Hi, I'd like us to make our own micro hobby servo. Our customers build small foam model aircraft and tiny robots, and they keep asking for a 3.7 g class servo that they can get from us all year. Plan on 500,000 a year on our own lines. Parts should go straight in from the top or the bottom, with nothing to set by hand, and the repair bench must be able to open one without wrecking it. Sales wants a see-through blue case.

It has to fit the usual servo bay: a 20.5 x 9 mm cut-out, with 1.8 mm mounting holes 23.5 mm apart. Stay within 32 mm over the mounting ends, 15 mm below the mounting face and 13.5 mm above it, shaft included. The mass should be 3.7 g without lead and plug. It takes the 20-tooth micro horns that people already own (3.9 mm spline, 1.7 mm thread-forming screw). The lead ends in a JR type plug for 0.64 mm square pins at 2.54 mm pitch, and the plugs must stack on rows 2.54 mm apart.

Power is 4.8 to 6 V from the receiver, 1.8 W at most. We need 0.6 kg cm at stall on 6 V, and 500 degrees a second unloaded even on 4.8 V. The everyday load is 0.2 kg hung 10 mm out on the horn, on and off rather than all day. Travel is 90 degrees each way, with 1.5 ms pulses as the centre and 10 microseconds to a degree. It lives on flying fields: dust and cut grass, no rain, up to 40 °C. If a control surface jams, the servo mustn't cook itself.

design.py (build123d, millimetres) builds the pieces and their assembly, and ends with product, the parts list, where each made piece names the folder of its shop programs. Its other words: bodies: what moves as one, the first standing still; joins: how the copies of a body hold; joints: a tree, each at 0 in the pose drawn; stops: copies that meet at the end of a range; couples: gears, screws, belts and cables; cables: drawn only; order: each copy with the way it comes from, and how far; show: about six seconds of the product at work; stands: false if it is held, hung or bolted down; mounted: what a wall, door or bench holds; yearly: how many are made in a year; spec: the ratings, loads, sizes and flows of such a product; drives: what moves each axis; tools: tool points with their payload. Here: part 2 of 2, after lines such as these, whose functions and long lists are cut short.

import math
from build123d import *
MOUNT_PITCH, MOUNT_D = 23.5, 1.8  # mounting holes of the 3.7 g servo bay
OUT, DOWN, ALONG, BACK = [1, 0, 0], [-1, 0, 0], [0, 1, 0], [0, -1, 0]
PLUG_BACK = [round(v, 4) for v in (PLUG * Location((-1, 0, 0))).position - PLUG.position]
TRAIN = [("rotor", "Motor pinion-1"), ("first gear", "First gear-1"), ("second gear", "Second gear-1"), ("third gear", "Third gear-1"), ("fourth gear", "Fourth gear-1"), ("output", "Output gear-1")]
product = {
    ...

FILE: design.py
    "order": [
        {"put": ["Middle case-1"]},
        {"put": ["Pin A-1", "Pin B-1"], "from": OUT, "travel": 8},
        {"put": ["Potentiometer body-1", "Potentiometer shaft-1"], "from": DOWN, "travel": 20},  # it and the motor come with their wires soldered on
        {"group": "motor", "steps": [{"put": ["Motor can-1", "Motor end cap-1", "Motor rotor-1"]}, {"put": ["Motor pinion-1"], "from": OUT, "travel": 5}]},
        {"put": ["@motor"], "from": DOWN, "travel": 15},
        *[{"put": [copy], "from": OUT, "travel": 10} for _, copy in TRAIN[1:]],
        {"put": ["Gear cover-1"], "from": OUT, "travel": 16},
        {"put": ["Control board-1"], "from": DOWN, "travel": 8},  # all eight wires are soldered to it outside the case, and fold in behind it
        {"put": ["Bottom cover-1"], "from": DOWN, "travel": 10},
        {"group": "plug", "steps": [{"put": ["Plug housing-1"]}, {"put": [f"Socket contact-{n}" for n in (1, 2, 3)], "from": PLUG_BACK, "travel": 15}]},
        {"put": ["@plug"], "from": [-v for v in PLUG_BACK], "travel": 10},
    ],
    "show": [
        {"move": {"output": 85}, "seconds": 1.2},
        {"move": {"output": -85}, "seconds": 2},
        {"move": {"output": 45}, "seconds": 1.2},
        {"move": {"output": -45}, "seconds": 1},
        {"move": {"output": 0}, "seconds": 0.8},
    ],
    "stands": False,
    "mounted": ["Gear cover-1"],  # by its ears
    "spec": {
        "grams": 4.05,
        "mates": [["Gear cover-1", f"holes {MOUNT_PITCH}"]],
        "volts": 6,
        "watts": 1.8,
        "loads": [{"joint": "output", "newton_metres": 0.059}],
    },
}
